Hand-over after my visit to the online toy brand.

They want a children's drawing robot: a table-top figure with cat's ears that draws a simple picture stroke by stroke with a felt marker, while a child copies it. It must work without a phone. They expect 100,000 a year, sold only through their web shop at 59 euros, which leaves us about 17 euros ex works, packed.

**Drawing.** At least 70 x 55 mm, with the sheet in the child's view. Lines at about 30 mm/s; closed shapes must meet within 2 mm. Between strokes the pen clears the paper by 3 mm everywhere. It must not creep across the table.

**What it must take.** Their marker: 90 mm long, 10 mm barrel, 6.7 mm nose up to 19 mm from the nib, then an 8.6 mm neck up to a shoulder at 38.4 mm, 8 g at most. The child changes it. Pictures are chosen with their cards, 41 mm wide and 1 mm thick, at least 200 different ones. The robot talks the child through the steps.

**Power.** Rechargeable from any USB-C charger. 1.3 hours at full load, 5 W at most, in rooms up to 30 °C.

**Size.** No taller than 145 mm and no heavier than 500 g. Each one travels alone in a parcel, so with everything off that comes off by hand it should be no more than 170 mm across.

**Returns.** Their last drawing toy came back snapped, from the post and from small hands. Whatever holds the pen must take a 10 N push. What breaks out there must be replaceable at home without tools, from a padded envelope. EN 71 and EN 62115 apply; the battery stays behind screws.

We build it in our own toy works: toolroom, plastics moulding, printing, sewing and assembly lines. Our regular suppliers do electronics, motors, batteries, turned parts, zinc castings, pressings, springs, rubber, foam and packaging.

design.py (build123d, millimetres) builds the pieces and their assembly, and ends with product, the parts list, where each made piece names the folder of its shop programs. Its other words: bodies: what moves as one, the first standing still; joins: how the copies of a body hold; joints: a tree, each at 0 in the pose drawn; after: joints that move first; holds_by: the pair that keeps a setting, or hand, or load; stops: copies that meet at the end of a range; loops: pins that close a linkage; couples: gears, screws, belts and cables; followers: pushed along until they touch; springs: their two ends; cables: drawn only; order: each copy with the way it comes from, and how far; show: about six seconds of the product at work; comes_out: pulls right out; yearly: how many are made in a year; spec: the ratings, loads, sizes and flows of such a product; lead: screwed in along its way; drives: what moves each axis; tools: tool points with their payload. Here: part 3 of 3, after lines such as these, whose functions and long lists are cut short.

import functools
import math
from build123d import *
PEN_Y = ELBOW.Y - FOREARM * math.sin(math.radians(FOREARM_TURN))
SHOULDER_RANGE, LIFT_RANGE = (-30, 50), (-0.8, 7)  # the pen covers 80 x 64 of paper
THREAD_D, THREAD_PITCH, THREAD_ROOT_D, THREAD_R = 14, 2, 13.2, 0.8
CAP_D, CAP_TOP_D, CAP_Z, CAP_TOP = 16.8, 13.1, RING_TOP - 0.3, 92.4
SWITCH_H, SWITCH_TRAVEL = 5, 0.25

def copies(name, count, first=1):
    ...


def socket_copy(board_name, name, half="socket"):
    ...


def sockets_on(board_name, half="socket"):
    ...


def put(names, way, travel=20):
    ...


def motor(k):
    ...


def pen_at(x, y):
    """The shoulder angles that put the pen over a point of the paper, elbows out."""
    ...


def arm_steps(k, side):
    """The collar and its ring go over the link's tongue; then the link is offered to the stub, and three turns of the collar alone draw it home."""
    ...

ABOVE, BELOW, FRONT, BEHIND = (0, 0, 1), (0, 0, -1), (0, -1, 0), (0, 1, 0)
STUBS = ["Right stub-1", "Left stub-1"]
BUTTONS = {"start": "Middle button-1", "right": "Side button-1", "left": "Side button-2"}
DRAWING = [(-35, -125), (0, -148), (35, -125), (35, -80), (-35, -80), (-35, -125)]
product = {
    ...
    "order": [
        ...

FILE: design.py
        put("@lift drive", ABOVE, 60), put(copies("Bracket screw", 2), ABOVE, 60),
        {"group": "driver board", "steps": [{"put": ["Driver board-1"]}, put(sockets_on("driver"), ABOVE), put(["Limit switch-1", "Limit switch plunger-1"], BELOW)]},
        {"group": "carriage", "steps": [{"put": ["Carriage-1"]}, put(motor(1), BELOW), put(motor(2), BELOW), put(copies("Shoulder motor screw", 4), BELOW, 30)]},
        # Rods, rack and the drive shafts' upper bearings are greased as they go in
        put("@carriage", ABOVE, 70), {"put": ["Rack-1"], "path": [[1.3, 0, 0], [0, 0, 45]]}, put(copies("Rack screw", 2), ABOVE, 30),
        put(copies("Drive shaft", 2), ABOVE), put(copies("Sensor magnet", 2), ABOVE), put(STUBS, ABOVE, 30),
        put("Carriage cover-1", ABOVE, 45), put(copies("Cover screw", 3), ABOVE), put("@driver board", ABOVE, 30), put(copies("Driver board screw", 3), ABOVE),
        {"group": "main board", "steps": [{"put": ["Main board-1"]}, *[put([f"Tactile switch-{k}", f"Tactile switch plunger-{k}"], ABOVE) for k in (1, 2, 3)], put(sockets_on("main"), BELOW)]},
        {"group": "reader board", "steps": [{"put": ["Reader board-1"]}, put(sockets_on("reader"), FRONT), put(sockets_on("reader", "plug"), FRONT)]},
        {"group": "card reader", "steps": [{"put": ["Card guide-1"]}, put("@reader board", FRONT), put(copies("Reader board screw", 2), FRONT)]},
        {"group": "head", "steps": [
            {"put": ["Upper shell-1"]}, put("Face disc-1", FRONT), put(list(BUTTONS.values()), BELOW, 80), put("@main board", BELOW, 70), put(copies("Main board screw", 3), BELOW, 60),
            put("@card reader", BELOW, 60), put(copies("Card guide screw", 2), BELOW, 70), put(["Speaker-1", "Speaker cone-1"], BELOW, 50), put(sockets_on("main", "plug"), BELOW, 50)]},
        # The head lies beside the base while the plugs go in, the cell's last
        put(sockets_on("driver", "plug"), ABOVE), put(socket_copy("power", "supply", "plug"), ABOVE, 60), put(socket_copy("power", "cell", "plug"), ABOVE, 60),
        put("@head", ABOVE, 40), put(copies("Shell screw", 4), BELOW, 95),
        # Both stubs are swung to the rear ends of their windows; the controller stores the two magnets' angles there as its zeros, and the reader's levels on a test card
        *arm_steps(1, "right"), *arm_steps(2, "left"),
        {"group": "right forearm", "steps": [{"put": ["Right forearm-1"]}, put("Elbow wave washer-1", ABOVE)]},
        put("@right forearm", BELOW), put("Elbow pin-1", ABOVE), put("Elbow screw-1", BELOW),
        put("Elbow wave washer-2", ABOVE), put("Left forearm-1", ABOVE), put("Elbow pin-2", ABOVE), put("Elbow screw-2", BELOW),
        put("Pen tube-1", BELOW, 30), put("Pen spring-1", ABOVE, 35), put("Marker-1", ABOVE, 65),
        {"put": ["Pen cap-1"], "path": [[0, 0, 4 * THREAD_PITCH], [0, 0, 35]], "lead": THREAD_PITCH, "at": [0, PEN_Y, CAP_Z]},
    ],
    "show": [
        {"move": {"start button": SWITCH_TRAVEL}, "seconds": 0.2}, {"move": {"start button": 0, "lift": LIFT_RANGE[1]}, "seconds": 1.1},
        {"move": pen_at(*DRAWING[0]), "seconds": 0.6}, {"move": {"lift": 0}, "seconds": 1.1},
        *[{"move": pen_at(*corner), "seconds": 1} for corner in DRAWING[1:]],
        {"move": {"lift": LIFT_RANGE[1]}, "seconds": 1.1}, {"move": pen_at(0, PEN_Y), "seconds": 0.5},
    ],
    "spec": {"grams": 420, "volts": 3.7, "watts": 5, "run_hours": 1.3},  # the mass is an estimate; power and time are those at full load
}
